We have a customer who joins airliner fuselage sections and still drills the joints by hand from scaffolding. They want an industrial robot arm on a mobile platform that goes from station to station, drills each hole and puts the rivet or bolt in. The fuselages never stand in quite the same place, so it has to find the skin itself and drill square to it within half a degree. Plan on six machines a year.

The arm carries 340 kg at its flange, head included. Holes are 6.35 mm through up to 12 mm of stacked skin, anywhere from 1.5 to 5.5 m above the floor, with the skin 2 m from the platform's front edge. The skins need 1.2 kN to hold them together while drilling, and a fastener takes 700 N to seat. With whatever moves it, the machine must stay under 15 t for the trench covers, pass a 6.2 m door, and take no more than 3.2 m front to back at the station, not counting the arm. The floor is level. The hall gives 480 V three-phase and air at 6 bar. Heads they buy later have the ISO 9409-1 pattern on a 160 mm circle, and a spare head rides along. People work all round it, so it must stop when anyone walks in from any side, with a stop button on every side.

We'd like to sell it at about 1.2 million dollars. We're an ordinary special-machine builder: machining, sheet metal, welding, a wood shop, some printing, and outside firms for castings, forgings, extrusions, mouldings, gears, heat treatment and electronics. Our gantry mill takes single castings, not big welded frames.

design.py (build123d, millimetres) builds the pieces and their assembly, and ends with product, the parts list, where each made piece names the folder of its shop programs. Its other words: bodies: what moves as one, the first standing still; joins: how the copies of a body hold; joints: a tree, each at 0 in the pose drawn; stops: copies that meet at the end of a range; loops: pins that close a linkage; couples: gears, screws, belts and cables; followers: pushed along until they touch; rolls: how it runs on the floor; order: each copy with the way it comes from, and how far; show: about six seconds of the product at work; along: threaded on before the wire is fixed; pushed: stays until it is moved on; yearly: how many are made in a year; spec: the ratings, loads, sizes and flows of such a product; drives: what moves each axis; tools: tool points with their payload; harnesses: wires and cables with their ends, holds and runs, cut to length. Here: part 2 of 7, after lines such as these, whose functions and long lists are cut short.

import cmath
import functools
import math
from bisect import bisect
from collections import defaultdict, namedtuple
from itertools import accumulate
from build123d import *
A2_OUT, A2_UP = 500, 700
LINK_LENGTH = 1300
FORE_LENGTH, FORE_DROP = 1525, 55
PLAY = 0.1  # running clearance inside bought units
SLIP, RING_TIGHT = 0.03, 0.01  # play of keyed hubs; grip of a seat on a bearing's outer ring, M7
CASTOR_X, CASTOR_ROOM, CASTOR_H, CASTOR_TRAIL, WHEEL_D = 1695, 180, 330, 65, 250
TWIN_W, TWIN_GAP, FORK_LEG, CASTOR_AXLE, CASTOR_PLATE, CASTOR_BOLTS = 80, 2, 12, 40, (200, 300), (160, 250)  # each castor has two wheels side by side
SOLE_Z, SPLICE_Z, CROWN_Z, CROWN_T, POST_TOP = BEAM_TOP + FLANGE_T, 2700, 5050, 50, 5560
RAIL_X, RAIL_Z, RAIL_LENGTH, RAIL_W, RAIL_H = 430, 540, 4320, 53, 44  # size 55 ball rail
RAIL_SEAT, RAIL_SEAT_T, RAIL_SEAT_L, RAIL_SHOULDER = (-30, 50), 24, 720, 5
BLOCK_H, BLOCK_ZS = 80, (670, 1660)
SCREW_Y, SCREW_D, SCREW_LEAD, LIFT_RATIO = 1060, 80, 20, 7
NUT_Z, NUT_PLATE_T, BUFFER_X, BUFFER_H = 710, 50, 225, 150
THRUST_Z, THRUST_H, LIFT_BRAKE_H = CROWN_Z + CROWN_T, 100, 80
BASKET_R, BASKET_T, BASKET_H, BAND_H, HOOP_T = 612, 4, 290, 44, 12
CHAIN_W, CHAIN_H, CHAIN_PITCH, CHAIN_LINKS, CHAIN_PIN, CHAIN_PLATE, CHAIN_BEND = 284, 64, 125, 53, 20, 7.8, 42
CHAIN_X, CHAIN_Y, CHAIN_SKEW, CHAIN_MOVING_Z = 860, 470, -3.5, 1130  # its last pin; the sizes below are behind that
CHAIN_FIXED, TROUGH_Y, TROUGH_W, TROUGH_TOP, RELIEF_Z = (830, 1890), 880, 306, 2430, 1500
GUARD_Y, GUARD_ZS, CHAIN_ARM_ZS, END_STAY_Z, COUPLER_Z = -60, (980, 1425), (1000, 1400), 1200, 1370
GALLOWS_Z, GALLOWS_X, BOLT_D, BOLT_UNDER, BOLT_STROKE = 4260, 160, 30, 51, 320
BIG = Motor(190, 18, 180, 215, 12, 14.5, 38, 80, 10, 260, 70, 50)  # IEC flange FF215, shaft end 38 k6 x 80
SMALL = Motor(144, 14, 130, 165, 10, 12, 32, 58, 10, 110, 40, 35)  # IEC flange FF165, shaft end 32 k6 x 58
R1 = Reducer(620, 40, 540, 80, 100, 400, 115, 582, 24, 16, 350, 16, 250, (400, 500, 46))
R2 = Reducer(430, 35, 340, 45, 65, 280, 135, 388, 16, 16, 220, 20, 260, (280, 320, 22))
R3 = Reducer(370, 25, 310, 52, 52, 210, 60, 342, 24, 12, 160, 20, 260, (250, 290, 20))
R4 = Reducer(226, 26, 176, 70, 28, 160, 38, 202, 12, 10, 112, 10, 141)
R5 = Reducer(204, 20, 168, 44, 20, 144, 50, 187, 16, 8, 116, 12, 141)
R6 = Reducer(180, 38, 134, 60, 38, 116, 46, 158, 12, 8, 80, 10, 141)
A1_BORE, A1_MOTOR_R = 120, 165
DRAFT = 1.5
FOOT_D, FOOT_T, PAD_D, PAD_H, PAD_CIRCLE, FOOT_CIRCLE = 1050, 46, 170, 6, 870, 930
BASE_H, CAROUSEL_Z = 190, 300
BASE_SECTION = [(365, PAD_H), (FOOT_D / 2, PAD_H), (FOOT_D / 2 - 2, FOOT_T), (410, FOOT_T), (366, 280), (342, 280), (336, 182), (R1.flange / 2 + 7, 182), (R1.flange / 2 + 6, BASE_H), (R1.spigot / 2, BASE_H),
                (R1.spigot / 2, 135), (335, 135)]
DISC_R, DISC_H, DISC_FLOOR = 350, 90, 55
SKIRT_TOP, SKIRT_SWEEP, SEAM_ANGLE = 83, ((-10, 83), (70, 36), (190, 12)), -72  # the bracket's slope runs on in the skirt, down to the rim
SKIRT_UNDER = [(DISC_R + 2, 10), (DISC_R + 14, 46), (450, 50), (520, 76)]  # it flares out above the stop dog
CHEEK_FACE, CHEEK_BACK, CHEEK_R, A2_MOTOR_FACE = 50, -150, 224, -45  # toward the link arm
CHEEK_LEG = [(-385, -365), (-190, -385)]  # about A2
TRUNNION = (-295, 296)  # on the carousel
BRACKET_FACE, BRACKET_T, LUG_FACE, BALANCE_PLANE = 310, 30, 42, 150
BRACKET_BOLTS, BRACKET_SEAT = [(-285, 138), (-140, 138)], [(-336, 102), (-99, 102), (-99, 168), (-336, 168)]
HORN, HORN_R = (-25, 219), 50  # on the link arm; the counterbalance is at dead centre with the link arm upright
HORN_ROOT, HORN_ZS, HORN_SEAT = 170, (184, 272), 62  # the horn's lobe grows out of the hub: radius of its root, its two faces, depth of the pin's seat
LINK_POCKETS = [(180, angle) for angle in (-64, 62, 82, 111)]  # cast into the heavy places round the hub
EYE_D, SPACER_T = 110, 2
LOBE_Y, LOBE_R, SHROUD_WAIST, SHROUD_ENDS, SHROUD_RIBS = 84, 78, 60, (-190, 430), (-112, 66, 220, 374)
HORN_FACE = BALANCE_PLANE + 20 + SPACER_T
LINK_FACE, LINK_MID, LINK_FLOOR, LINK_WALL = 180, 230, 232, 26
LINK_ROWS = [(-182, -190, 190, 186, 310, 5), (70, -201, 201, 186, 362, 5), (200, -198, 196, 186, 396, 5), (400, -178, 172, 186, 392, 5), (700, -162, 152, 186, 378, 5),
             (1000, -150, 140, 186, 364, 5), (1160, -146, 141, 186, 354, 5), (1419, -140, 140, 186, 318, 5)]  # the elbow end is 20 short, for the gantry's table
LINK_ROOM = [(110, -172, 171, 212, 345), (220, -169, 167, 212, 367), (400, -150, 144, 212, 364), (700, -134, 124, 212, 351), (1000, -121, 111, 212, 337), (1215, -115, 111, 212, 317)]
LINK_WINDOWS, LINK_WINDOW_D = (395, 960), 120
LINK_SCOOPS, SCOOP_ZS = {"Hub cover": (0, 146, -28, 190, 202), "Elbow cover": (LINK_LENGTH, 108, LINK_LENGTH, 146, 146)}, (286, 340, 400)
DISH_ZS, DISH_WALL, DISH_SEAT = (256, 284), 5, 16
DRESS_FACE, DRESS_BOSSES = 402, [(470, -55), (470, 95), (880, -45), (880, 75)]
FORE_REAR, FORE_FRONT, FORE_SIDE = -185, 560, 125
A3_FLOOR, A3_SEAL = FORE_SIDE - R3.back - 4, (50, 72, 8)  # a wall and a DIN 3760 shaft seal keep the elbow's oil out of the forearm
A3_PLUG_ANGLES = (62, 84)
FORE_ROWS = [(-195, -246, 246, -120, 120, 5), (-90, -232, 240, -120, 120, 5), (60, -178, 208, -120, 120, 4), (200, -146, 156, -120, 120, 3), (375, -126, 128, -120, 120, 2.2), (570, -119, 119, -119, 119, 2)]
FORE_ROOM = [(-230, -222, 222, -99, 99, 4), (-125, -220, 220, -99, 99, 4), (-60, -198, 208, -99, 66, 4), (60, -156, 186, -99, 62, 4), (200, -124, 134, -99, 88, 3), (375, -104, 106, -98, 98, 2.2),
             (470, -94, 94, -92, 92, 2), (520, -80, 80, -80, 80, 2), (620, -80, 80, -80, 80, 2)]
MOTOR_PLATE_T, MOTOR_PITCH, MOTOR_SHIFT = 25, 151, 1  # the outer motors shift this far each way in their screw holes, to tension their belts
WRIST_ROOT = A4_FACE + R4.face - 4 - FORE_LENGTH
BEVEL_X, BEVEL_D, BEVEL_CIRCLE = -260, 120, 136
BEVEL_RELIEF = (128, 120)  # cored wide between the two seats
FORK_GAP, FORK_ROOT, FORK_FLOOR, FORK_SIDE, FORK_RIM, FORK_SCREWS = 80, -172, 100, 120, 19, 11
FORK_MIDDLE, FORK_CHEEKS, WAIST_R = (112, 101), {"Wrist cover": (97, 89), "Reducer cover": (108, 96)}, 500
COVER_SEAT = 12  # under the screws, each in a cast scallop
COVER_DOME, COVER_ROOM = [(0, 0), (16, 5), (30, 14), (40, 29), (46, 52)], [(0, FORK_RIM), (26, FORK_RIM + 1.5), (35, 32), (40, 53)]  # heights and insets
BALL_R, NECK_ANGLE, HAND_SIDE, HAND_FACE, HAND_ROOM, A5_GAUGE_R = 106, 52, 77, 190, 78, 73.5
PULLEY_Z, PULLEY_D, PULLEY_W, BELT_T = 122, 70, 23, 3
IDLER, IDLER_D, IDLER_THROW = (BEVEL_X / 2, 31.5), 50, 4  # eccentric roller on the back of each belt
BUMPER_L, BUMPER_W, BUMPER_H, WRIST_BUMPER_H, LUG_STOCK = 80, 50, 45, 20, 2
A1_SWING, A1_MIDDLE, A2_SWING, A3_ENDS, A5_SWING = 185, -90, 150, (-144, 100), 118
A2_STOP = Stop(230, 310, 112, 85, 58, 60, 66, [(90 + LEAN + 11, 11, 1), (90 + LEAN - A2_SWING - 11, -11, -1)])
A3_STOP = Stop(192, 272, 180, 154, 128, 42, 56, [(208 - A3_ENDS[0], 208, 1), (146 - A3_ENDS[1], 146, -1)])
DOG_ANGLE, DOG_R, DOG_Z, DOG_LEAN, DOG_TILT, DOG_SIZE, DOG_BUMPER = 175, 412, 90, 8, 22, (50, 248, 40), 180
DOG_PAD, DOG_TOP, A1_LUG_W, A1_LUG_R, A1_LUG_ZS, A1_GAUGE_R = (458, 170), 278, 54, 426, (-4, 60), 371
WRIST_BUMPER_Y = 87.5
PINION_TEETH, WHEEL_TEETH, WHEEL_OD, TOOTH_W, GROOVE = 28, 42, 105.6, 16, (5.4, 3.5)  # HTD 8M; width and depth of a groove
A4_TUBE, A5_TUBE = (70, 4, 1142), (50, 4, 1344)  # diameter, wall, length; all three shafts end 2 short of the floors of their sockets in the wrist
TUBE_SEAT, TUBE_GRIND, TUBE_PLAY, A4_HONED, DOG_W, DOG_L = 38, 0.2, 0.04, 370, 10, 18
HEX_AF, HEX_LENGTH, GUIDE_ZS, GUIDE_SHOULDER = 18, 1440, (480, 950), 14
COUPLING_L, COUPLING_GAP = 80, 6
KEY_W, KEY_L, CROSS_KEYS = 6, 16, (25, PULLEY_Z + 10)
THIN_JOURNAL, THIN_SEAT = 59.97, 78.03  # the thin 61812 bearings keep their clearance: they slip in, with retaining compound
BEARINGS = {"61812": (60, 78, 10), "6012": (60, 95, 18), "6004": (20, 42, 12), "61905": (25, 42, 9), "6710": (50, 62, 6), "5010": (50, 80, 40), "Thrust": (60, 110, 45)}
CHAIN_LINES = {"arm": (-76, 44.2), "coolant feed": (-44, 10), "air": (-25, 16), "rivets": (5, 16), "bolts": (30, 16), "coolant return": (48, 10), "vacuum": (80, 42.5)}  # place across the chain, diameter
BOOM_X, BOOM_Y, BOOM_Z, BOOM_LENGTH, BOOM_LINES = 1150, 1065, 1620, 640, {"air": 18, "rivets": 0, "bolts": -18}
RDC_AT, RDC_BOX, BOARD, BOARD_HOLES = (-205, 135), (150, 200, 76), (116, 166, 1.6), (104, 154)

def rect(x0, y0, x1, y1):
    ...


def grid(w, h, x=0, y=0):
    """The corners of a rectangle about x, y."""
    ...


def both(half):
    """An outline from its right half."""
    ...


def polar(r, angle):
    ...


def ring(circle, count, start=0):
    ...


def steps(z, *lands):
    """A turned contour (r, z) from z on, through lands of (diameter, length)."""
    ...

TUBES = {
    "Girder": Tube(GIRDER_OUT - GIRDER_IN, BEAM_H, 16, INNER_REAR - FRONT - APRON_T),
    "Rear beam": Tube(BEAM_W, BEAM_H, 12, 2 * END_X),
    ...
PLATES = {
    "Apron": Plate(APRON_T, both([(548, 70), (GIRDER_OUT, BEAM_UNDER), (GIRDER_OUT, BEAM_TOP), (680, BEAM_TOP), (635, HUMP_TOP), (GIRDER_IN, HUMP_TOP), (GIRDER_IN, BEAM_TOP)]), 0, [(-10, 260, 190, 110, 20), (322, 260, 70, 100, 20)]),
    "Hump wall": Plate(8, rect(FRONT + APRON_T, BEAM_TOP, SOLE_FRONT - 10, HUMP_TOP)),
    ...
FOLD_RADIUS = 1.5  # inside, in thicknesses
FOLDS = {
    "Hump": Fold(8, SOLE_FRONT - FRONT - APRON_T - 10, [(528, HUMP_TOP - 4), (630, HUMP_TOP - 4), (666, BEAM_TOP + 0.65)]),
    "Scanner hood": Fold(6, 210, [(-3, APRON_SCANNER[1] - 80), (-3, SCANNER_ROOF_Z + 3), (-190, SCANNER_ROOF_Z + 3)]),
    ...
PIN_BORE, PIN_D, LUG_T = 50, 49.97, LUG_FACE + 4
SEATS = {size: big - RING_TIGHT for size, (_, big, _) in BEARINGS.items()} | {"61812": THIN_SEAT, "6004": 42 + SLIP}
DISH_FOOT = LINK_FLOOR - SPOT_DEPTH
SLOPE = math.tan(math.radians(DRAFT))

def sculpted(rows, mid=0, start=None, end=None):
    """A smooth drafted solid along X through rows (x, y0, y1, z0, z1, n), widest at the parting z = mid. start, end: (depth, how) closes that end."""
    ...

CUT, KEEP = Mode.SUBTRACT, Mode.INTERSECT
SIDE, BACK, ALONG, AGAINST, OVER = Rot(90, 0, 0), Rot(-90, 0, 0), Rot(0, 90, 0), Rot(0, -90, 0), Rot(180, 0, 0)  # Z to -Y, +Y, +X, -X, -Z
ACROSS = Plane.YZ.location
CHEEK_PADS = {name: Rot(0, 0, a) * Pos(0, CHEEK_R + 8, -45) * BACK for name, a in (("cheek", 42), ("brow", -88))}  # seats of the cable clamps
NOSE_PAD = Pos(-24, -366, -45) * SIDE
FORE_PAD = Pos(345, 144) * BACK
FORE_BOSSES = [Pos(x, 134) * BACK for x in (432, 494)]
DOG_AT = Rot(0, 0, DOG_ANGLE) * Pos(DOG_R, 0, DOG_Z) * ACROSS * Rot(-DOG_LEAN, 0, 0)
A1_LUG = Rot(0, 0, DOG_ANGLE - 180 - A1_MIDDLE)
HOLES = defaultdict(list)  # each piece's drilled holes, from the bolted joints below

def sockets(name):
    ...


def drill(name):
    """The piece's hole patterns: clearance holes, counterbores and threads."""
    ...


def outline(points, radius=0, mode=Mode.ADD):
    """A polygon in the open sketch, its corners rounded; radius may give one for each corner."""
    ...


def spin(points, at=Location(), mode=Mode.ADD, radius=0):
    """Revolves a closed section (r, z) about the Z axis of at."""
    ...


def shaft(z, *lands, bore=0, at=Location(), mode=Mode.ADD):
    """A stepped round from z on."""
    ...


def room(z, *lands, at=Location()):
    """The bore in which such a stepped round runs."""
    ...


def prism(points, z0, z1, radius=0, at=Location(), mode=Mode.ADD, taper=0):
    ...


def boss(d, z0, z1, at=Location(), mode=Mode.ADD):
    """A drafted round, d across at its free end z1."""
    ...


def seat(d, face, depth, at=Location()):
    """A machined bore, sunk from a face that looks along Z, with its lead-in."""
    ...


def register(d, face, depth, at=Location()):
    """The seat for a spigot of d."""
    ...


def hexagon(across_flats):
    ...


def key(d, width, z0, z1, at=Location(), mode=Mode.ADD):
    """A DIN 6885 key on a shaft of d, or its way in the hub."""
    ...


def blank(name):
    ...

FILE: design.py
def turned(name):
    with BuildPart() as part:
        blank(name)
        drill(name)
    return part.part


def tube(name):
    w, h, wall, length, mitre = TUBES[name]
    slant = w * math.tan(math.radians(mitre))
    with BuildPart() as part:
        with BuildSketch(Plane.YZ.offset(-slant)):
            RectangleRounded(w, h, 1.5 * wall)
            RectangleRounded(w - 2 * wall, h - 2 * wall, wall / 2, mode=CUT)
        extrude(amount=length + 2 * slant)
        if mitre:
            prism([(-slant, -w), (length - slant, -w), (length + slant, w), (slant, w)], -h, h, mode=KEEP)
        drill(name)
    return part.part


def plate(name):
    t, points, radius, windows = PLATES[name]
    with BuildPart() as part:
        with BuildSketch():
            outline(points, radius)
            for size in {w[2:] for w in windows}:
                with Locations(*[w[:2] for w in windows if w[2:] == size]):
                    RectangleRounded(*size, mode=CUT) if size[1:] else Circle(size[0] / 2, mode=CUT)
        extrude(amount=t)
        drill(name)
    return part.part


def folded(name):
    t, width, line, windows = FOLDS[name]
    with BuildPart() as part:
        with BuildSketch():
            with BuildLine():
                FilletPolyline(*line, radius=(FOLD_RADIUS + 0.5) * t)
            trace(line_width=t)
        extrude(amount=width, dir=(0, 0, 1))
        for leg, along, z, w, h, r in windows:
            a, b = Vector(line[leg]), Vector(line[leg + 1])
            prism(grid(w, h, along, z), -t, t, r, Plane((a + b) / 2, b - a, (b - a).cross(Vector(0, 0, 1))).location, CUT)
        drill(name)
    return part.part


def stop_lugs(stop, root, at):
    for angle, _, side in stop.ends:
        near = BUMPER_H - LUG_STOCK
        prism(rect(stop.r0, side * near, stop.r1, side * (near + stop.lug_w)), stop.lug_z, root, 4, at * Rot(0, 0, angle), taper=-DRAFT)


def lug_flats(stop):
    """What is milled off the lugs for their buffers: place and outline."""
    return [(Rot(0, 0, angle) * Pos(0, 0, stop.z - BUMPER_W / 2 - 1), rect(stop.r0 - 12, -2 * side, stop.r1 + 12, side * BUMPER_H)) for angle, _, side in stop.ends]


def strikers(stop):
    swell = SLOPE * (stop.z + BUMPER_W / 2 - stop.striker_z)
    for _, angle, side in stop.ends:
        prism(rect(stop.r0, -side * swell, stop.r1, -side * stop.striker_w), stop.striker_z, LINK_MID, 4, Pos(LINK_LENGTH * (stop is A3_STOP), 0) * Rot(0, 0, angle), taper=-DRAFT)


def lozenge(front, rear, z, span=BEVEL_X):
    """The sketch round a circle at the origin and one at span."""
    angle = math.degrees(math.acos((front - rear) / span))
    (ax, ay), (bx, by) = polar(front, angle), polar(rear, angle)
    with BuildSketch(Plane.XY.offset(z), mode=Mode.PRIVATE) as sketch:
        with BuildLine():
            ThreePointArc((ax, -ay), (front, 0), (ax, ay))
            Line((ax, ay), (span + bx, by))
            ThreePointArc((span + bx, by), (span - rear, 0), (span + bx, -by))
            Line((span + bx, -by), (ax, -ay))
        make_face()
    return sketch.sketch


def waist_centre(front, rear):
    a, b = front + WAIST_R, rear + WAIST_R
    x = (a * a - b * b + BEVEL_X**2) / (2 * BEVEL_X)
    return Vector(x, math.sqrt(a * a - x * x))


def waisted(rounds, z, inset=0):
    """The sketch of the fork's outline, so far inside it."""
    centre, (front, rear), back = waist_centre(*rounds), (r - inset for r in rounds), Vector(BEVEL_X, 0)
    side = [centre.normalized() * front, centre - Vector(0, WAIST_R + inset), back + (centre - back).normalized() * rear]
    other = [Vector(p.X, -p.Y) for p in side]
    with BuildSketch(Plane.XY.offset(z), mode=Mode.PRIVATE) as sketch:
        with BuildLine():
            ThreePointArc(other[0], (front, 0), side[0])
            ThreePointArc(*side)
            ThreePointArc(side[2], (BEVEL_X - rear, 0), other[2])
            ThreePointArc(*other[::-1])
        make_face()
    return sketch.sketch


# ================================================================ the arm's castings; stock gives the piece as it is cast
def make_base(stock=0):
    with BuildPart() as part:
        spin([(r - (stock + (z - 135) * SLOPE) * bool(stock) * (r == R1.spigot / 2), z + stock * (z == BASE_H)) for r, z in BASE_SECTION])
        fillet([e for e in part.edges().filter_by(GeomType.CIRCLE) if round(e.radius) in (410, 366, 342, 336, 335, FOOT_D / 2 - 2)], 10)
        for spot in ring(PAD_CIRCLE, 4, 45):
            boss(PAD_D - 40, PAD_H, -stock, Pos(spot) * Pos(polar(15, math.degrees(math.atan2(spot[1], spot[0])))))
        # a land for the stop dog's pivot, between two wings for its buffers
        with BuildPart(mode=Mode.PRIVATE) as pad:
            prism(rect(280, -DOG_PAD[1], FOOT_D / 2, DOG_PAD[1]), DOG_TOP, FOOT_T - 2, at=Rot(0, 0, DOG_ANGLE), taper=-DRAFT)
            spin([(400, 0), (DOG_PAD[0] + 280 * SLOPE, 0), (DOG_PAD[0], 280), (355, 280)], mode=KEEP)
            waist, flare = (DOG_SIZE[0] / 2 + BUMPER_H) / math.cos(math.radians(DOG_TILT)), math.tan(math.radians(DOG_TILT))
            wing = [(waist + 98 * flare - 5, -70), *[(waist + y * flare, y) for y in (98, DOG_SIZE[1])]]
            prism(both(wing), -4, 120, at=DOG_AT, mode=CUT)
            for side in (1, -1):
                prism([(side * x, y) for x, y in [*wing, (24, DOG_SIZE[1]), (34, -70)]], -90, 0, at=DOG_AT, mode=CUT)
        add(pad.part)
        if not stock:
            register(R1.spigot, BASE_H, 60)
            drill("Base")
    return part.part


def cheek_outline(inset, z):
    with BuildSketch(Plane(Pos(A2_OUT, 0, A2_UP - CAROUSEL_Z) * SIDE).offset(z), mode=Mode.PRIVATE) as sketch:
        with BuildLine():
            heel, toe = (CHEEK_LEG[0][0] + inset, CHEEK_LEG[0][1] + inset), (CHEEK_LEG[1][0], CHEEK_LEG[1][1] + inset)
            touch = lambda p, side: polar(CHEEK_R - inset, math.degrees(math.atan2(p[1], p[0]) + side * math.acos((CHEEK_R - inset) / math.hypot(*p))))
            Polyline(touch(heel, -1), heel, toe, touch(toe, 1))
            ThreePointArc(touch(toe, 1), polar(CHEEK_R - inset, 45), touch(heel, -1))
        make_face()
    return sketch.sketch


def make_carousel(stock=0):
    hub = Pos(A2_OUT, 0, A2_UP - CAROUSEL_Z) * SIDE
    with BuildPart() as part:
        # skirt: it carries the bracket, and wraps round into the turntable's rim
        with BuildSketch(Plane.XY.offset(SKIRT_UNDER[0][1])):
            with BuildLine():
                corner, r = (-392, -BRACKET_FACE - BRACKET_T), DISC_R + 5
                touch = polar(r, math.degrees(math.atan2(corner[1], corner[0]) + math.acos(r / math.hypot(*corner))))
                Polyline((r, 0), (0, 8), (corner[0], 8), corner, touch)
                ThreePointArc(touch, polar(r, -45), (r, 0))
            plan = make_face()
            fillet([plan.vertices().sort_by_distance((corner[0], y))[0] for y in (8, corner[1])], 45)
        extrude(amount=SKIRT_TOP)
        with BuildSketch(Plane(SIDE).offset(-20)):
            with BuildLine():
                Polyline(SKIRT_SWEEP[0], (-420, SKIRT_TOP), (-420, 0), (SKIRT_SWEEP[-1][0], 0), SKIRT_SWEEP[-1])
                ThreePointArc(*SKIRT_SWEEP)
            make_face()
        extrude(amount=DISC_R + 40, dir=(0, -1, 0), mode=KEEP)
        spin([(100, 10), *SKIRT_UNDER, (560, 120), (100, 120)], mode=KEEP, radius=(1, 2, 6, 180, 40))
        shaft(0, (2 * DISC_R - 70, DISC_H), mode=CUT)
        # cheek, with the well of the A2 motor and a pocket in its leg
        loft([cheek_outline(0, CHEEK_FACE - 6), cheek_outline(7, CHEEK_BACK)], ruled=True)
        fillet(part.faces().sort_by(Axis.Y)[-1].edges().sort_by(SortBy.LENGTH)[1:], 25)
        boss(R2.flange + 6, CHEEK_FACE - 8, CHEEK_FACE + stock, hub)
        boss(356, CHEEK_BACK - 1, A2_MOTOR_FACE + 5, hub, CUT)
        boss(262, A2_MOTOR_FACE + 6, A2_MOTOR_FACE - stock, hub)
        prism([(-342, -342), (-178, -342), (5, -222), polar(214, 245), polar(214, 215), (-218, -30)], CHEEK_BACK - 1, 0, 10, hub, CUT, 2)
        for pad in CHEEK_PADS.values():
            prism(grid(44, 124), -30, 0, 8, hub * pad)
        prism(grid(44, 110), -130, 0, 12, hub * NOSE_PAD)
        # lugs of the A2 buffers, on roots that stand out of the cheek
        for angle, _, side in A2_STOP.ends:
            prism(rect(180, -45 * (side > 0), A2_STOP.r1 + 4, side * (A2_STOP.lug_w + BUMPER_H + 2)), -5, CHEEK_FACE - 7, 8, hub * Rot(0, 0, angle))
        stop_lugs(A2_STOP, CHEEK_FACE - 10, hub)
        # dished turntable
        spin([(A1_BORE / 2, 8), (DISC_R, 8), (DISC_R - 14, SKIRT_TOP + 0.5), (DISC_R - 44, SKIRT_TOP + 0.5), (DISC_R - 50, DISC_FLOOR), (A1_BORE / 2, DISC_FLOOR)], radius=8)
        prism([(DISC_R - 6, 30), (DISC_R + 9, 30), (DISC_R + 9, 95), (DISC_R - 18, 95)], -3, 3, at=Rot(0, 0, SEAM_ANGLE) * SIDE, mode=CUT)  # seam
        # lug of the A1 stop, bevelled where it lies on the dog at each end
        flank = [(DISC_R - 20, 60), (DISC_R + 20, A1_LUG_W / 2), (A1_LUG_R, A1_LUG_W / 2)]
        prism(flank + [(x, -y) for x, y in reversed(flank)], *A1_LUG_ZS[::-1], at=A1_LUG, taper=DRAFT)
        for side in (1, -1):
            at_stop = Pos(0, 0, -CAROUSEL_Z) * Rot(0, 0, -A1_MIDDLE - side * A1_SWING) * DOG_AT * Rot(0, 0, -side * DOG_TILT)
            prism(rect(-DOG_SIZE[0] / 2, DOG_BUMPER, DOG_SIZE[0] / 2, DOG_SIZE[1] + 20), -3, 60, at=at_stop, mode=CUT)
        shaft(-stock, (R1.out + 40, 20 + stock), bore=A1_BORE + 20)
        prism(grid(BIG.square + 6, BIG.square + 6, 0, A1_MOTOR_R), 30, DISC_FLOOR + 5 + stock, 20)
        for y in (-40, 40):
            prism(grid(RDC_BOX[0] - 40, 26, RDC_AT[0], RDC_AT[1] + y), 30, DISC_H + 4 + stock, 12)
        # seat of the bracket and lug of the trunnion
        prism(rect(-340, 56, -95, 172), BRACKET_FACE - 48, BRACKET_FACE - 6, 22, SIDE)
        prism(BRACKET_SEAT, BRACKET_FACE - 8, BRACKET_FACE + stock, 18, SIDE)
        prism([(-380, 52), (-190, 52), (TRUNNION[0] + 42, TRUNNION[1] + 48), (TRUNNION[0] - 42, TRUNNION[1] + 48)], -4, LUG_FACE - 4, 25, SIDE)
        boss(76, LUG_FACE - 6, LUG_FACE + stock, SIDE * Pos(TRUNNION))
        if stock:
            boss(R2.spigot - 12, CHEEK_FACE + stock, stock, hub, CUT)
        else:
            register(R2.spigot, CHEEK_FACE, CHEEK_FACE, hub)
            register(BIG.spigot, -A2_MOTOR_FACE, 5, hub * OVER)
            shaft(A2_MOTOR_FACE, (64, 50), at=hub, mode=CUT)
            for at, flat in lug_flats(A2_STOP):
                prism(flat, 0, 70, at=hub * at, mode=CUT)
            register(R1.out, 0, 5, OVER)
            register(BIG.spigot, DISC_FLOOR + 5, 5, Pos(0, A1_MOTOR_R))
            shaft(0, (64, DISC_H), at=Pos(0, A1_MOTOR_R), mode=CUT)
            drill("Carousel")
    return part.part


@functools.cache
def link_room():
    """The link arm's hollow, with the prints that carry its core."""
    with BuildPart() as part:
        for x, y0, y1, z0, z1 in LINK_ROOM:
            with BuildSketch(Plane.YZ.offset(x)), Locations(((y0 + y1) / 2, (z0 + z1) / 2)):
                RectangleRounded(y1 - y0, z1 - z0, 0.45 * (z1 - z0))
        loft(ruled=True)
        ends = part.faces().sort_by(Axis.X)
        fillet(ends[0].edges() + ends[-1].edges(), 20)
        for x, r, *_ in LINK_SCOOPS.values():
            shaft(LINK_FACE, (2 * r + 80, 250), at=Pos(x, 0), mode=CUT)
        for x in LINK_WINDOWS:
            boss(LINK_WINDOW_D, LINK_MID, 110, Pos(x, 0))
    return part.part


def make_link_arm(stock=0):
    with BuildPart() as part:
        add(sculpted(LINK_ROWS, LINK_MID, (LINK_ROWS[0][2], "z"), (LINK_ROWS[-1][2], "z")))
        for x, reducer in ((0, R2), (LINK_LENGTH, R3)):
            boss(reducer.out + 24, LINK_FLOOR - 10, LINK_FACE - stock, Pos(x, 0))
        with BuildPart(mode=Mode.PRIVATE) as lobe:
            loft([lozenge(*(r - 2 * SLOPE * abs(z - LINK_MID) for r in (HORN_ROOT, HORN_R)), z, -math.hypot(*HORN)) for z in (HORN_ZS[0], LINK_MID, HORN_ZS[1])], ruled=True)
            fillet(lobe.edges().group_by(Axis.Z)[-1], 10)
        add(Rot(0, 0, math.degrees(math.atan2(HORN[1], HORN[0])) - 180) * lobe.part)
        boss(2 * HORN_R - 10, HORN_ZS[0] + 2, HORN_FACE - stock, Pos(HORN))
        for stop in (A2_STOP, A3_STOP):
            strikers(stop)
        boss(42, A2_STOP.striker_z - 1, A2_STOP.striker_z + 84, Pos((A2_STOP.r0 + A2_STOP.r1) / 2 + 4, 0), CUT)
        for spot in LINK_POCKETS:
            boss(20, LINK_FACE, LINK_MID - 2, Pos(polar(*spot)), CUT)
        for spot in DRESS_BOSSES:
            boss(36, 345, DRESS_FACE + stock, Pos(spot))
        for x, r, middle, *mouth in LINK_SCOOPS.values():
            spin([(0, LINK_FLOOR), (r - 4, LINK_FLOOR), (r, LINK_FLOOR + 6), (r + 3.5, SCOOP_ZS[0] + 2), (0, SCOOP_ZS[0] + 2)], Pos(x, 0), CUT)
            for z, share in zip(SCOOP_ZS, (0, 0.62, 1)):
                with BuildSketch(Plane.XY.offset(z)), Locations((x + (middle - x) * share, 0)):
                    Ellipse(*(r + 5 + (half - r - 5) * share for half in mouth))
            loft(mode=CUT)
        if stock:
            spin([(0, -stock), (PIN_BORE / 2 - 3, -stock), (PIN_BORE / 2 - 6, HORN_SEAT - stock), (0, HORN_SEAT - stock)], Pos(*HORN, HORN_FACE), CUT)
        else:
            add(link_room(), mode=CUT)
            for x, reducer in ((0, R2), (LINK_LENGTH, R3)):
                register(reducer.out, -LINK_FACE, 5, Pos(x, 0) * OVER)
            seat(PIN_BORE, -HORN_FACE, HORN_SEAT, Pos(HORN) * OVER)
            drill("Link arm")
    return part.part


def dished_cover(name):
    """It stands on the boss in its middle, whose spigot centres it in a recess of the link."""
    r, (low, high) = LINK_SCOOPS[name][1] + 1, DISH_ZS
    dish = lambda x, less=0: (x, low - less + (high - low) * (x / r) ** 2)
    with BuildPart() as part:
        with BuildSketch(Plane.XZ):
            with BuildLine():
                ThreePointArc(dish(14), dish(r / 2), dish(r))
                Line(dish(r), dish(r - 0.3, DISH_WALL + 1))
                ThreePointArc(dish(r - 0.3, DISH_WALL + 1), dish(r / 2, DISH_WALL + 0.5), dish(22, DISH_WALL))
                Polyline(dish(22, DISH_WALL), (20.5, LINK_FLOOR), (16, LINK_FLOOR), (15.8, DISH_FOOT + 1), (0, DISH_FOOT + 1), (0, LINK_FLOOR + DISH_SEAT), (8, LINK_FLOOR + DISH_SEAT), (8.5, dish(14)[1]), dish(14))
            make_face()
        revolve(axis=Axis.Z)
        drill(name)
    return part.part


@functools.cache
def forearm_room():
    with BuildPart() as part:
        add(sculpted(FORE_ROOM))
        spin([(0, -94), (108, -94), (136, -70), (166, 0), (162, A3_FLOOR - 11), (0, A3_FLOOR - 11)], Pos(0, FORE_DROP))
        boss(R3.flange - 4, FORE_SIDE, A3_FLOOR - 11, Pos(0, FORE_DROP), CUT)
    return part.part


def forearm_flats():
    """Seats of the buffers and of the oil plugs, about A3."""
    return lug_flats(A3_STOP) + [(Rot(0, 0, angle) * Pos(R3.flange / 2, 0, A3_FLOOR - 5), rect(0, -50, 21, 50)) for angle in A3_PLUG_ANGLES]


def make_forearm_housing(stock=0):
    elbow = Pos(0, FORE_DROP)
    with BuildPart() as part:
        add(sculpted(FORE_ROWS))
        spin([(0, FORE_FRONT - 60), (112, FORE_FRONT - 60), (123, FORE_FRONT - 35), (123, FORE_FRONT + 8), (0, FORE_FRONT + 8)], ALONG)
        spin([(0, -FORE_SIDE - stock), (128 - stock, -FORE_SIDE - stock), (153, -100), (R3.flange / 2 + 6, 0), (R3.flange / 2 + 2, FORE_SIDE + stock), (0, FORE_SIDE + stock)], elbow)
        prism(rect(FORE_REAR - stock, -300, FORE_FRONT + stock, 300), -200, 200, mode=KEEP)
        for stop in (A3_STOP, A3_STOP._replace(r0=165, r1=210, lug_z=FORE_SIDE - 9)):
            stop_lugs(stop, 0, elbow)
        between = sum(angle for angle, *_ in A3_STOP.ends) / 2 - 180
        prism(grid(20, 76, A3_STOP.r1 - 18), A3_STOP.lug_z - 2, 0, at=elbow * Rot(0, 0, between), taper=-DRAFT)  # the lugs stand back to back, and a web ties them
        prism(grid(116, 36), -24, 0, 16, FORE_PAD)
        for pad in FORE_BOSSES:
            prism(grid(44, 36), -24, 0, 16, pad)
        if not stock:
            add(forearm_room(), mode=CUT)
            register(R3.spigot, FORE_SIDE, FORE_SIDE - A3_FLOOR, elbow)
            seat(A3_SEAL[1], A3_FLOOR, A3_SEAL[2], elbow)
            register(BIG.spigot, FORE_SIDE, 5, elbow * OVER)
            shaft(-FORE_SIDE, (64, 2 * FORE_SIDE), at=elbow, mode=CUT)
            for at, flat in forearm_flats():
                prism(flat, 0, 70, at=elbow * at, mode=CUT)
            drill("Forearm housing")
        else:
            boss(R3.spigot - 14, FORE_SIDE + stock, FORE_SIDE - R3.back, elbow, CUT)
    return part.part


def make_wrist_body(stock=0):
    with BuildPart() as part:
        for side, rounds in zip((1, -1), FORK_CHEEKS.values()):
            halfway = [a + (b - a) * (0.35 if side > 0 else 0.5) for a, b in zip(FORK_MIDDLE, rounds)]
            loft([waisted(FORK_MIDDLE, 0), waisted(halfway, side * FORK_SIDE / 2), waisted(rounds, side * (FORK_SIDE + stock))])
        spin([(0, WRIST_ROOT - stock), (109, WRIST_ROOT - stock), (109, WRIST_ROOT + 24), (104, WRIST_ROOT + 32), (103, BEVEL_X - 40), (88, BEVEL_X + 40), (0, BEVEL_X + 40)], ALONG)
        for side, rounds in zip((1, -1), FORK_CHEEKS.values()):
            spin([(0, BEVEL_X), (6, BEVEL_X), (14, FORK_ROOT + 2), (0, FORK_ROOT + 2)], Pos(0, side * WRIST_BUMPER_Y) * ALONG)  # seat of a buffer
            loft([waisted(rounds, side * (z + stock), FORK_RIM + inset) for inset, z in ((1.5 * stock, FORK_FLOOR), (stock, FORK_SIDE + 1))], ruled=True, mode=CUT)  # belt room
        prism(rect(FORK_ROOT, -FORK_GAP, 200, FORK_GAP), -150, 150, 4, SIDE, CUT)
        shaft(WRIST_ROOT + 26, (136, FORK_ROOT - WRIST_ROOT - 20), at=ALONG, mode=CUT)
        shaft(WRIST_ROOT - 10, (64, 40), at=ALONG, mode=CUT)
        shaft(-BEVEL_RELIEF[1] / 2, BEVEL_RELIEF, at=Pos(BEVEL_X, 0), mode=CUT)
        if not stock:
            register(R4.out, -WRIST_ROOT, 4, AGAINST)
            shaft(FORK_FLOOR, (R5.flange + 1, R5.thick), at=OVER, mode=CUT)
            register(R5.spigot, FORK_FLOOR, 30, OVER)
            register(100, FORK_FLOOR, 30)
            for side in (Location(), OVER):
                register(BEVEL_D, FORK_FLOOR, FORK_FLOOR, Pos(BEVEL_X, 0) * side)
            drill("Wrist body")
        else:
            shaft(-FORK_SIDE, (BEVEL_D - 14, 2 * FORK_SIDE), at=Pos(BEVEL_X, 0), mode=CUT)
    return part.part

def make_swivel_housing(stock=0):
    with BuildPart() as part:
        with BuildSketch():
            with BuildLine():
                neck = polar(BALL_R, NECK_ANGLE)
                ThreePointArc((-BALL_R, 0), (0, BALL_R), neck)
                Polyline(neck, (HAND_FACE - 36, neck[1]), (HAND_FACE - 26, R6.flange / 2), (HAND_FACE + stock, R6.flange / 2), (HAND_FACE + stock, 0), (-BALL_R, 0))
            make_face()
        revolve(axis=Axis.X)
        for side in (1, -1):
            flat = side * (HAND_SIDE + stock)
            prism(rect(-150, -150, HAND_FACE - 22, 150), flat, side * 150, mode=CUT)
        shaft(-HAND_ROOM / 2, (HAND_ROOM, 260), at=ALONG, mode=CUT)
        shaft(HAND_FACE - R6.back - 2 + stock, (R6.spigot - 2 * stock, 80), at=ALONG, mode=CUT)
        if stock:
            boss(R5.out - 12, -HAND_SIDE - stock, -R5.face - stock, mode=CUT)
        else:
            register(R6.spigot, HAND_FACE, R6.back + 2, ALONG)
            shaft(R5.face + 5, (R5.spigot + 4, HAND_SIDE), at=OVER, mode=CUT)
            register(R5.out, R5.face + 5, 5, OVER)
            seat(SEATS["6012"], HAND_SIDE, BEARINGS["6012"][2])
            shaft(20, (40, 37), (84, 4), mode=CUT)
            drill("Swivel housing")
    return part.part


def wrist_cover(name, stock=0):
    rounds = FORK_CHEEKS[name]
    with BuildPart() as part:
        loft([waisted(rounds, *level) for level in COVER_DOME])
        loft([waisted(rounds, *level) for level in COVER_ROOM], ruled=True, mode=CUT)
        rim = waisted(rounds, COVER_SEAT).wire()
        for spot in (Vector(hole.at) for hole in HOLES[name]):
            outward = (rim.closest_points(Vertex(spot))[0] - spot).normalized()
            spin([(0, 0), (9, 0), (10, 30), (0, 30)], Pos(spot + outward * 4), CUT)
        if stock:
            loft([waisted(rounds, 0), waisted(rounds, -stock, 0.2)], ruled=True)
            loft([waisted(rounds, 0, FORK_RIM), waisted(rounds, -stock, FORK_RIM - 0.2)], ruled=True, mode=CUT)
        else:
            drill(name)
    return part.part


def make_motor_plate():
    with BuildPart() as part:
        prism(grid(2 * FORE_ROWS[0][4], 2 * FORE_ROWS[0][2]), 0, MOTOR_PLATE_T, 70)
        for y in (-MOTOR_PITCH, 0, MOTOR_PITCH):
            register(SMALL.spigot + 2 * MOTOR_SHIFT * bool(y), 0, MOTOR_PLATE_T if y else 5, Pos(0, y) * OVER)
        shaft(0, (70, MOTOR_PLATE_T), mode=CUT)
        seat(THIN_SEAT, MOTOR_PLATE_T, BEARINGS["61812"][2])
        drill("Motor plate")
    return part.part


# ================================================================ belt wheels, shafts and pins
def wheel(name):
    with BuildPart() as part:
        blank(name)
        with BuildSketch():  # the teeth's tips are only deburred
            with PolarLocations(WHEEL_OD / 2, WHEEL_TEETH):
                SlotOverall(2 * GROOVE[1], GROOVE[0])
        extrude(amount=TOOTH_W, mode=CUT)
    return part.part


def drive_tube(d, wall, length, under=0, honed=0):
    """EN 10305-1 precision tube, drawn to h9 outside and H9 inside, and ground where the bearing between the tubes slides on.
    A ground seat at each end: its wheel is shrunk on one; the other, slotted for the driving dog, slides into the wrist."""
    with BuildPart() as part:
        shaft(0, (d - TUBE_GRIND, TUBE_SEAT), (d - under, length - 2 * TUBE_SEAT), (d - TUBE_GRIND, TUBE_SEAT), bore=d - 2 * wall, at=ALONG)
        if honed:
            shaft(0, (d - 2 * wall + TUBE_PLAY, honed), at=ALONG, mode=CUT)
        prism(rect(length - DOG_L - 4, 0, length, d), -DOG_W / 2, DOG_W / 2, mode=CUT)
    return part.part


def make_a6_shaft():
    with BuildPart() as part:
        prism(hexagon(HEX_AF), 0, HEX_LENGTH)
    return part.part


def make_coupling():
    with BuildPart() as part:
        blank("Coupling")
        prism(hexagon(HEX_AF + 0.05), 0, COUPLING_L, mode=CUT)
        key(SMALL.shaft, SMALL.key, 0, SMALL.length - COUPLING_GAP, mode=CUT)
        drill("Coupling")
    return part.part


def make_cross_shaft():
    with BuildPart() as part:
        blank("Cross shaft")
        with BuildSketch(Plane.YZ.offset(6.5)):
            with Locations(*[(0, z) for z in CROSS_KEYS]):
                SlotOverall(KEY_L, KEY_W, rotation=90)
        extrude(amount=KEY_W, mode=CUT)
    return part.part


def make_guide_bush():
    with BuildPart() as part:
        blank("Guide bush")
        prism(hexagon(HEX_AF + 0.05), 0, 24, mode=CUT)
        drill("Guide bush")
    return part.part


def make_basket_band():
    with BuildPart() as part:
        with BuildSketch(Plane.XZ):
            outline(rect(BASKET_R, 0, BASKET_R + BASKET_T, BAND_H))
        revolve(axis=Axis.Z, revolution_arc=180)
    return part.part


def make_basket_hoop():
    with BuildPart() as part:
        with BuildSketch():
            Circle(BASKET_R + 26)
            Circle(BASKET_R - 14, mode=CUT)
            split(bisect_by=Plane.ZX)
        extrude(amount=HOOP_T)
    return part.part


def make_converter_box():
    w, d, h = RDC_BOX
    with BuildPart() as part:
        prism(grid(w, d), 0, h, 10)
        prism(grid(w - 20, d - 20), 8, h, 16, mode=CUT)
        drill("Converter box")
    return part.part


def make_converter_board():
    with BuildPart() as part:
        with BuildSketch():
            Rectangle(*BOARD[:2])
            with GridLocations(*BOARD_HOLES, 2, 2):
                Circle(1.6, mode=CUT)
        extrude(amount=BOARD[2])
    return part.part


# ================================================================ bought: motors, their shaft toward -Z
def rotor_lands(m):
    return [(m.shaft + 8, 30), (m.square * 0.55, m.stator - 56), (m.shaft, 30 + m.brake / 2), (m.square * 0.7, 8), (m.shaft, m.brake / 2), (52, 16)]


def motor_section(m, z0, z1, narrower=0, socket=0):
    a, b = m.square / 2 - 2 - narrower, m.circle / math.sqrt(2) - m.square / 2 - 1.5 * m.screw
    prism(both([(b, -a), (a, -b), (a, b), (b, a)]), z0, z1, 6)
    if socket:
        shaft(a, (socket, m.square / 2 + 14 - a), at=Pos(0, 0, (z0 + z1) / 2) * ALONG)
    room(-4, *rotor_lands(m))


def stator(m, name):
    with BuildPart() as part:
        prism(grid(m.square, m.square), 0, m.flange, 12)
        shaft(-4, (m.spigot - 0.02, 4))
        motor_section(m, m.flange, m.stator)
        drill(name)
    return part.part


def brake(m):
    with BuildPart() as part:
        motor_section(m, m.stator, m.stator + m.brake, -2, 26)
    return part.part


def resolver(m):
    with BuildPart() as part:
        motor_section(m, m.stator + m.brake, m.stator + m.brake + m.cap, 3, 18)
        chamfer(part.edges().group_by(Axis.Z)[-1], 4)
    return part.part


def rotor(m):
    with BuildPart() as part:
        shaft(-m.length, (m.shaft, m.length - 4), *rotor_lands(m))
        key(m.shaft, m.key, 4 - m.length, 50 - m.length)
    return part.part


# ================================================================ bought: reducers, their output toward +Z
# Each main motor's flange, and how far the input gear reaches from it.
MOTOR_SEATS = {R1: (Pos(0, A1_MOTOR_R, CAROUSEL_Z - BASE_H + DISC_FLOOR + 5), 125), R2: (Pos(0, 0, A2_MOTOR_FACE - CHEEK_FACE) * OVER, 165), R3: (Pos(0, 0, -2 * FORE_SIDE) * OVER, 290)}
LIP_W = 8


def input_lands(r):
    reach = MOTOR_SEATS[r][1]
    neck = [(30, 82), (A3_SEAL[0], 16), (30, reach - 197)] if r is R3 else [(30, reach - 99)]
    return -reach, (44, 12), *neck, (50, 77)


def insides(r):
    """The case's bore, a main bearing's width, and where the room of the cycloid discs starts and ends. A1 stands over an open base, and has a lip seal at both ends."""
    _, cavity, width = r.bearing
    return cavity, width, width + 4 - r.back + LIP_W * (r is R1), r.nose - LIP_W - 4 - width


def reducer_case(r, name):
    with BuildPart() as part:
        shaft(-r.back, (r.spigot - 0.02, r.back), (r.flange, r.thick), (r.spigot, r.nose - r.thick), bore=insides(r)[0])
        shaft(0, (r.spigot + 15.4, 3.2), bore=r.spigot + 4.6, mode=CUT)  # the O ring seals on the flange's face
        drill(name)
    return part.part


def o_ring(r):
    with BuildPart() as part:
        Torus(r.spigot / 2 + 5, 2)
    return part.part


def reducer_carrier(r, name, bore=0):
    journal, (cavity, _, low, high) = r.bearing[0], insides(r)
    with BuildPart() as part:
        collar = ((cavity + journal) / 2, 4 - PLAY)
        shaft(-r.back, (journal, r.back + low - collar[1]), collar, (bore + 70, high - low), collar, (journal, r.nose - high - collar[1]), bore=bore)
        shaft(r.nose, (r.out, r.face - r.nose), bore=bore)
        for spot in ring(0.7 * journal, 6):
            shaft(low, (journal / 7, high - low), at=Pos(spot))
        room(*input_lands(r), at=MOTOR_SEATS[r][0])
        drill(name)
    return part.part


def cycloid_disc(r, bore=0, lobes=25):
    journal, (cavity, _, low, high) = r.bearing[0], insides(r)
    with BuildPart() as part:
        with BuildSketch():
            with BuildLine():
                for k in range(2 * lobes):
                    ThreePointArc(*[polar(cavity / 2 - 4 + 3 * (j == 1) * (-1) ** k, 180 * (k + j / 2) / lobes) for j in range(3)])
            make_face()
            Circle(bore / 2 + 35, mode=CUT)
            with PolarLocations(0.35 * journal, 6):
                Circle(journal / 14 + 3, mode=CUT)
        extrude(amount=(high - low) / 2 - 1)
    return part.part


def reducer_input(r):
    with BuildPart() as part:
        shaft(*input_lands(r))
        chamfer(part.edges().group_by(Axis.Z)[-1], 1.5)
        shaft(-BIG.length - 1, (BIG.shaft + SLIP, BIG.length), mode=CUT)
        key(BIG.shaft, BIG.key, -BIG.length, 0, mode=CUT)
    return part.part


def sleeve(bore, *lands, z=0, name=""):
    with BuildPart() as part:
        shaft(z, *lands, bore=bore)
        sockets(name)
        drill(name)
    return part.part


def bearing_ring(size, outer):
    d, big, width = BEARINGS[size]
    split = d + (big - d) / 3
    lands = (split, 0.3 * width), (big - (big - d) / 3, 0.4 * width), (split, 0.3 * width)  # the balls or rollers are drawn as a ridge
    with BuildPart() as part:
        shaft(0, *([(big, width)] if outer else lands), bore=d)
        if outer:
            room(0, *lands)
    return part.part


def output_lands(r):
    return -r.back, (r.out, 15), (r.out + 8, r.back - 15), (r.out, r.face)


A4_INPUT = (-R4.back, (80, 36), (90, 20))
A5_INPUT, A5_OUTPUT = (70, (34, 20), (20, PULLEY_Z - 69)), (R5.face, (R5.out, 18), (R5.out + 8, 34), (R5.out, 18))
A6_MITRE, A6_SHAFT = (0, (50, 28), (30, 12)), (35, (24, HAND_FACE - 65))
BEVEL_SHAFT = (38, (20, 22), (32, 12), (20, PULLEY_Z - 51))
BEVEL_STUB = (38, (20, 6), (32, 8))  # journal and thrust collar of the A6 input


def make_a4_reducer_case():
    with BuildPart() as part:
        shaft(-R4.back, (R4.spigot - 0.04, R4.back), (R4.flange, R4.thick), (R4.spigot, 6))
        room(*output_lands(R4))
        drill("A4 reducer case")
    return part.part


def make_a4_reducer_carrier():
    with BuildPart() as part:
        shaft(*output_lands(R4), bore=56)
        room(*A4_INPUT)
        drill("A4 reducer carrier")
    return part.part


def funnel(d, mouth, way, size=2):
    """The lead-in of a socket that a long shaft must find unseen."""
    spin([(0, mouth), (d / 2 + size, mouth), (d / 2, mouth - 2 * way * size), (0, mouth - 2 * way * size)], mode=CUT)


def dog_socket(tube_size, floor, mouth):
    """The socket of a drive tube, with the dog that enters its slot."""
    (d, wall, _), way = tube_size, math.copysign(1, mouth - floor)
    shaft(min(floor, mouth), (d - TUBE_GRIND + PLAY, abs(mouth - floor)), mode=CUT)
    funnel(d - TUBE_GRIND + PLAY, mouth, way)
    prism(rect(way * (d / 2 - wall), 0.03 - DOG_W / 2, way * (d / 2 + 1), DOG_W / 2 - 0.03), floor, floor + way * DOG_L)


def make_a4_reducer_input():
    with BuildPart() as part:
        shaft(*A4_INPUT, bore=54)
        dog_socket(A4_TUBE, -40, -R4.back)
    return part.part


def make_a5_reducer_case():
    with BuildPart() as part:
        shaft(FORK_FLOOR - R5.back, (R5.spigot - 0.04, R5.back), (R5.flange, R5.thick))
        room(*A5_OUTPUT)
        drill("A5 reducer case")
    return part.part


def make_a5_reducer_carrier():
    with BuildPart() as part:
        shaft(*A5_OUTPUT)
        room(*A5_INPUT)
        drill("A5 reducer carrier")
    return part.part


def make_a5_reducer_input():
    with BuildPart() as part:
        shaft(*A5_INPUT)
        key(20, KEY_W, PULLEY_Z + 2, PULLEY_Z + 18)
    return part.part


def make_a6_reducer_case():
    """A right-angle unit: its tail holds a pair of spiral mitre gears at the wrist's centre."""
    centre = Pos(0, 0, -HAND_FACE)
    with BuildPart() as part:
        shaft(-HAND_FACE - 36, (HAND_ROOM - 1, HAND_FACE + 36 - R6.back), (R6.spigot - 0.04, R6.back), (R6.flange, R6.thick))
        room(15 - R6.back, *output_lands(R6)[2:])
        room(*A6_SHAFT, at=centre)
        for way in (Location(), AGAINST):
            room(*A6_MITRE, at=centre * way)
        drill("A6 reducer case")
    return part.part


def make_a6_reducer_carrier():
    with BuildPart() as part:
        shaft(15 - R6.back, *output_lands(R6)[2:])
        room(*A6_SHAFT, at=Pos(0, 0, -HAND_FACE))
        drill("A6 reducer carrier")
    return part.part


def small_mitre_gear(bore):
    spin([(bore / 2, 16), (15, 16), (25, 26), (25, 28), (15, 28), (15, 35), (bore / 2, 35)])


def make_a6_reducer_input():
    with BuildPart() as part:
        small_mitre_gear(20.04)
        key(20, KEY_W, 0, 35, mode=CUT)
    return part.part


def make_a6_reducer_shaft():
    with BuildPart() as part:
        small_mitre_gear(0)
        shaft(*A6_SHAFT)
    return part.part


def mitre_gear(back=38, bore=0):
    spin([(bore / 2, 15), (14, 15), (29, 30), (29, back), (bore / 2, back)])


def make_bevel_case():
    with BuildPart() as part:
        shaft(-FORK_FLOOR - 10, (150, 10), (BEVEL_D - 0.04, 2 * FORK_FLOOR))
        for way in (Location(), OVER):
            room(0, (58, 38), *BEVEL_SHAFT[1:], at=way)
        room(-61, (53, 10), (62, 6), (58.02, 83), *BEVEL_STUB[1:], at=ALONG)
        drill("Bevel case")
    return part.part


def make_bevel_output():
    with BuildPart() as part:
        mitre_gear()
        shaft(*BEVEL_SHAFT)
        key(20, KEY_W, PULLEY_Z + 2, PULLEY_Z + 18)
    return part.part


def make_a5_bevel_input():
    with BuildPart() as part:
        mitre_gear(45, 24)
        shaft(45, (62, 6), bore=24)
        dog_socket(A5_TUBE, 29, 51)
    return part.part


def make_a6_bevel_input():
    with BuildPart() as part:
        mitre_gear()
        shaft(-10, (27, 26))
        shaft(*BEVEL_STUB)
        prism(hexagon(HEX_AF + 0.05), -10, 25, mode=CUT)
        funnel(HEX_AF - 0.2, -10, -1, 3.5)
    return part.part


def make_pulley():
    with BuildPart() as part:
        shaft(PULLEY_Z, (PULLEY_D + 6, 1), (PULLEY_D, PULLEY_W - 2), (PULLEY_D + 6, 1), bore=20 + SLIP)
        key(20, KEY_W, PULLEY_Z, PULLEY_Z + PULLEY_W, mode=CUT)
        drill("Pulley")
    return part.part


def make_motor_pulley():
    with BuildPart() as part:
        shaft(0, (PULLEY_D + 6, 1), (PULLEY_D, TOOTH_W - 2), (PULLEY_D + 6, 1), (55, 15), bore=SMALL.shaft + SLIP)
        key(SMALL.shaft, SMALL.key, 0, 2 * TOOTH_W, mode=CUT)
        drill("Motor pulley")
    return part.part


def make_motor_belt():
    with BuildPart() as part:
        for more, mode in ((BELT_T, Mode.ADD), (PLAY / 2, CUT)):
            extrude(lozenge(WHEEL_OD / 2 + more, PULLEY_D / 2 + more, 2, -MOTOR_PITCH), TOOTH_W - 4, mode=mode)
    return part.part


def make_belt():
    apart = (PULLEY_D + IDLER_D) / 2 + BELT_T + PLAY / 2
    leaves = math.degrees(math.atan2(IDLER[1], IDLER[0]) - math.acos(apart / math.hypot(*IDLER)))
    with BuildPart() as part:  # the teeth of belt and pulleys are left off
        with BuildSketch(Plane.XY.offset(PULLEY_Z + 1.5)):
            for r, mode in ((PULLEY_D / 2 + BELT_T, Mode.ADD), ((PULLEY_D + PLAY) / 2, CUT)):
                (ax, ay), (bx, by, _) = polar(r, leaves), Vector(IDLER) - Vector(polar(apart - r, leaves))
                with BuildLine():
                    ThreePointArc((0, -r), (r, 0), (ax, ay))
                    Line((ax, ay), (bx, by))
                    ThreePointArc((bx, by), (IDLER[0], IDLER[1] - apart + r), (BEVEL_X - bx, by))
                    Line((BEVEL_X - bx, by), (BEVEL_X - ax, ay))
                    ThreePointArc((BEVEL_X - ax, ay), (BEVEL_X - r, 0), (BEVEL_X, -r))
                    Line((BEVEL_X, -r), (0, -r))
                make_face(mode=mode)
        extrude(amount=PULLEY_W - 3)
    return part.part


IDLER_HUB = (FORK_FLOOR, (34, PULLEY_Z - FORK_FLOOR - 1), (26, 8), (32, 8), (26, 8))


def make_idler_hub():
    with BuildPart() as part:
        shaft(*IDLER_HUB)
        prism(hexagon(36), FORK_FLOOR, FORK_FLOOR + 16)
        drill("Idler hub")
    return part.part


def make_idler_roller():
    with BuildPart() as part:
        shaft(PULLEY_Z, (IDLER_D, PULLEY_W))
        room(*IDLER_HUB)
    return part.part


def make_key():
    with BuildPart() as part:
        with BuildSketch(Plane.YZ):
            SlotOverall(KEY_L, KEY_W, rotation=90)
        extrude(amount=KEY_W)
    return part.part


# ================================================================ bought: counterbalance, X along its rod
TRUNNION_ENDS = (LUG_FACE + SPACER_T - BALANCE_PLANE, BRACKET_FACE - SPACER_T - BALANCE_PLANE)


def make_balance_cylinder():
    (near, far), width = TRUNNION_ENDS, BEARINGS["5010"][2]
    with BuildPart() as part:
        shaft(0, (104, 440), at=ALONG)
        shaft(near + 1, (EYE_D, far - near - 2))
        prism(rect(340, -130, 385, 130), -40, 40, 10)
        shaft(near, (SEATS["5010"], width), (64, 2), (54, far - near - 2 * width - 4), (64, 2), (SEATS["5010"], width), mode=CUT)
        room(30, (80, 398), (40, 12), at=ALONG)
        shaft(-110, (10, 220), at=Pos(368, 0) * SIDE, mode=CUT)
        drill("Balance cylinder")
    return part.part


def make_accumulator():
    with BuildPart() as part:
        shaft(-20, (24, 20), (40, 20), (96, 440))
        fillet([e for e in part.edges().filter_by(GeomType.CIRCLE) if e.radius > 40], 22)
        shaft(-20, (10, 60), (76, 400), mode=CUT)
    return part.part


def lobes(x, inset):
    """The shroud's section: a lobe round each accumulator, and a waist between them."""
    with BuildSketch(Plane.YZ.offset(x), mode=Mode.PRIVATE) as section:
        with Locations((-LOBE_Y, 0), (LOBE_Y, 0)):
            Circle(LOBE_R - inset)
        Rectangle(2 * LOBE_Y, 2 * (SHROUD_WAIST - inset))
    return section.sketch


def make_balance_shroud():
    rear, front = SHROUD_ENDS
    with BuildPart() as part:
        for x in SHROUD_RIBS:
            extrude(lobes(x, -6), 12)
        for y in (-LOBE_Y, LOBE_Y):
            for angle in range(-135, 180, 45):
                if math.cos(math.radians(angle)) * y > -50:
                    prism(rect(LOBE_R - 3, -4, LOBE_R + 4, 4), SHROUD_RIBS[0] + 6, SHROUD_RIBS[-1] + 6, at=ACROSS * Pos(y, 0) * Rot(0, 0, angle))
            shaft(rear - 20, (12, 21), at=Pos(0, 0.7 * y) * ALONG)  # studs of the end cap
        for wall, mode in ((0, Mode.ADD), (4, CUT)):
            loft([lobes(x, inset + wall) for x, inset in ((rear + wall, 36), (rear + 22, 14), (rear + 70, 0), (front - 36, 0), (front - wall, 22))], ruled=True, mode=mode)
        shaft(-200, (EYE_D, 400), mode=CUT)
        shaft(front - 40, (104, 60), at=ALONG, mode=CUT)
    return part.part


def make_balance_rod():
    with BuildPart() as part:
        shaft(-530, (80, 30), (40, 470), at=ALONG)
        shaft(-21, (EYE_D, 42))
        shaft(-21, (SEATS["5010"], 42), mode=CUT)
    return part.part


# ================================================================ bought: lift
def rail_section(more=0):
    w = RAIL_W / 2 + more
    return both([(w, 0), (w, 18 + more), (w - 6, 24 + more), (w - 6, 30 - more), (w, 36 - more), (w, RAIL_H + more)])


def make_rail():
    with BuildPart() as part:
        prism(rail_section(), 0, RAIL_LENGTH)
        drill("Rail")
    return part.part


def slab(name, points, t):
    with BuildPart() as part:
        prism(points, 0, t)
        drill(name)
    return part.part


def make_rail_seat():
    with BuildPart() as part:
        prism(rect(RAIL_SEAT[0], -RAIL_SEAT_L / 2, RAIL_SEAT[1], RAIL_SEAT_L / 2), 0, RAIL_SEAT_T + RAIL_SHOULDER)
        prism(rect(RAIL_SEAT[0], -RAIL_SEAT_L, RAIL_W / 2, RAIL_SEAT_L), RAIL_SEAT_T, RAIL_SEAT_T + RAIL_SHOULDER, mode=CUT)
        drill("Rail seat")
    return part.part


def make_rail_block():
    with BuildPart() as part:
        prism(rect(-50, 13, 50, BLOCK_H), -100, 100, 3)
        prism(rail_section(0.05), -100, 100, mode=CUT)
        drill("Rail block")
    return part.part


def make_ball_screw():
    top = THRUST_Z + 20
    with BuildPart() as part:
        # the ball track is drawn as rings
        track = [p for z in range(NUT_Z + 100, CROWN_Z - 1500, SCREW_LEAD) for p in ((SCREW_D / 2, z), (SCREW_D / 2 - 6, z + SCREW_LEAD / 2))]
        spin([(0, SOLE_Z + 4), *steps(SOLE_Z + 4, (50, 38), (SCREW_D, 100))[:3], *track, (SCREW_D / 2, track[-1][1] + SCREW_LEAD / 2), (SCREW_D / 2, top), *steps(top, (60.02, 45), (60, 27), (40 - SLIP, 90 + LIFT_BRAKE_H)), (0, top + 162 + LIFT_BRAKE_H)])
        key(40, 12, top + 86, top + 155 + LIFT_BRAKE_H)
    return part.part


GEARBOX_MOTOR = Pos(0, 190, 110) * BACK
GEARBOX_OUTPUT, GEARBOX_INPUT = (0, (70, 60), (116, 80)), (-131.8, (40, 17.8), (62, 20), (50, 84))


BRAKE_HUB = (2, (70, 28), (110, 20), (70, 28))


def make_lift_brake():
    with BuildPart() as part:
        shaft(0, (240, LIFT_BRAKE_H), bore=60)
        room(*BRAKE_HUB)
        prism(rect(-20, 100, 20, 124), 20, 60, 4)
        sockets("Lift brake")
        drill("Lift brake")
    return part.part


def make_lift_gearbox():
    with BuildPart() as part:
        shaft(0, (170, 30))
        prism(rect(-100, -100, 100, 190), 10, 210, 14)
        room(*GEARBOX_OUTPUT)
        room(*GEARBOX_INPUT, (50, 5), (BIG.spigot - 2 * PLAY, 5), at=GEARBOX_MOTOR)
        drill("Lift gearbox")
    return part.part


def keyed_hub(lands, d, width, z0, z1):
    with BuildPart() as part:
        shaft(*lands)
        shaft(z0, (d, z1 - z0), mode=CUT)
        key(d, width, z0, z1, mode=CUT)
    return part.part


def line_ways(at):
    """The openings for the lines in a stay whose width lies along X."""
    for x, d in CHAIN_LINES.values():
        shaft(-15, (d, 30), at=at * Pos(x, 0), mode=CUT)


def chain_link(outer=False, stay=False):
    """Two side plates and two cross bars; the link lies along X, its width along Z. Inner links carry the pins. The stops that limit its bend are left off"""
    width, pins = CHAIN_W - 4 * (not outer) * (CHAIN_PLATE / 2 + PLAY), [(0, 0), (CHAIN_PITCH, 0)]
    with BuildPart() as part:
        with BuildSketch(Plane.XY.offset(-width / 2), Plane.XY.offset(width / 2 - CHAIN_PLATE)):
            with Locations((CHAIN_PITCH / 2, 0)):
                SlotCenterToCenter(CHAIN_PITCH, CHAIN_H)
            if outer:
                with Locations(*pins):
                    Circle(CHAIN_PIN / 2 + PLAY, mode=CUT)
        extrude(amount=CHAIN_PLATE)
        for side in (1, -1):
            prism(grid(26, 6, CHAIN_PITCH / 2, side * (CHAIN_H / 2 - 3)), 4 - width / 2, width / 2 - 4)
            for spot in pins * (not outer):
                shaft(width / 2 - 2, (CHAIN_PIN, CHAIN_PLATE + 2.2), at=Pos(spot) * Rot(90 - 90 * side, 0, 0))
        if stay:
            prism(grid(20, CHAIN_H, CHAIN_PITCH / 2), 4 - width / 2, width / 2 - 4)
            line_ways(Plane((CHAIN_PITCH / 2, 0, 0), (0, 0, 1), (1, 0, 0)).location)
    return part.part


def bracket_cheeks(y0, z0, y1, z1, pin):
    for x in (-CHAIN_W / 2, CHAIN_W / 2 - CHAIN_PLATE):
        prism(rect(y0, z0, y1, z1), x, x + CHAIN_PLATE, 6, ACROSS)
    shaft(-CHAIN_W, (CHAIN_PIN + 2 * PLAY, 2 * CHAIN_W), at=ACROSS * Pos(pin), mode=CUT)


def make_chain_anchor():
    y, z = CHAIN_FIXED
    with BuildPart() as part:
        prism(rect(TROUGH_Y - 10, z + 60, TROUGH_Y, z + 100), -CHAIN_W / 2, CHAIN_W / 2, at=ACROSS)
        bracket_cheeks(y - 30, z - 35, TROUGH_Y - 2, z + 90, CHAIN_FIXED)
        drill("Chain anchor")
    return part.part


def make_lift_chain_end():
    with BuildPart() as part:
        prism(rect(GUARD_Y, CHAIN_MOVING_Z - 40, GUARD_Y + 20, END_STAY_Z + 10), -CHAIN_W / 2, CHAIN_W / 2, at=ACROSS)
        bracket_cheeks(GUARD_Y + 10, CHAIN_MOVING_Z - 40, CHAIN_H / 2 - 2, END_STAY_Z, (0, CHAIN_MOVING_Z))
        prism(rect(-CHAIN_W / 2, GUARD_Y, CHAIN_W / 2, CHAIN_H / 2), END_STAY_Z - 10, END_STAY_Z + 10)
        line_ways(Pos(0, 0, END_STAY_Z))
        drill("Lift chain end")
    return part.part


BOLT_KNOB = 130  # from the barrel's flange, with the bolt shot


def make_bolt_barrel():
    with BuildPart() as part:
        prism(grid(100, 100), 0, 10, 10)
        shaft(10, (50, BOLT_KNOB + BOLT_STROKE + 20))
        room(0, (BOLT_D, BOLT_KNOB + BOLT_STROKE + 30))
        prism(rect(-6 - PLAY, BOLT_KNOB - 6, 6 + PLAY, BOLT_KNOB + BOLT_STROKE + 6), 0, 30, at=SIDE, mode=CUT)
        drill("Bolt barrel")
    return part.part


def make_chain_bolt():
    with BuildPart() as part:
        spin([(0, -20), (BOLT_D / 2 - 5, -20), (BOLT_D / 2, -10), (BOLT_D / 2, BOLT_KNOB + BOLT_STROKE + 15), (0, BOLT_KNOB + BOLT_STROKE + 15)])
        shaft(0, (12, 40), (28, 30), at=Pos(0, 0, BOLT_KNOB + BOLT_STROKE) * SIDE)
    return part.part


def make_hose_block():
    with BuildPart() as part:
        prism(grid(30, 78), 0, 30, 3)
        for line, y in BOOM_LINES.items():
            shaft(-15, (CHAIN_LINES[line][1], 30), at=Pos(0, y, 15) * ALONG, mode=CUT)
        drill("Hose block")
    return part.part


# ================================================================ bought: running gear
def road_wheel(d, width, axle=25):
    with BuildPart() as part:
        shaft(-width / 2, (d, width), bore=axle + PLAY)
        chamfer([e for e in part.edges().filter_by(GeomType.CIRCLE) if e.radius > axle], d / 30)
    return part.part


CASTOR_RACE = (CASTOR_H - 44, (130, 14), (110, 14))


def make_castor():
    with BuildPart() as part:
        prism(grid(*CASTOR_PLATE), CASTOR_H - 16, CASTOR_H, 14)
        shaft(*CASTOR_RACE)
        drill("Castor")
    return part.part


def make_castor_fork():
    inside = 2 * TWIN_W + TWIN_GAP + 1
    half = inside / 2 + FORK_LEG
    with BuildPart() as part:
        shaft(CASTOR_H - 52, (160, 35))
        prism([(CASTOR_TRAIL - 30, WHEEL_D / 2 - 34), (CASTOR_TRAIL + 38, WHEEL_D / 2 - 34), (75, CASTOR_H - 48), (-75, CASTOR_H - 48)], -half, half, 12, SIDE)
        prism(grid(400, inside), 0, WHEEL_D + 12, mode=CUT)
        shaft(-half - 8, (CASTOR_AXLE, 2 * half + 16), at=Pos(CASTOR_TRAIL, 0, WHEEL_D / 2) * SIDE)
        room(*CASTOR_RACE)
    return part.part


JACK_H, JACK_COLLAR = 205, (68, 20)
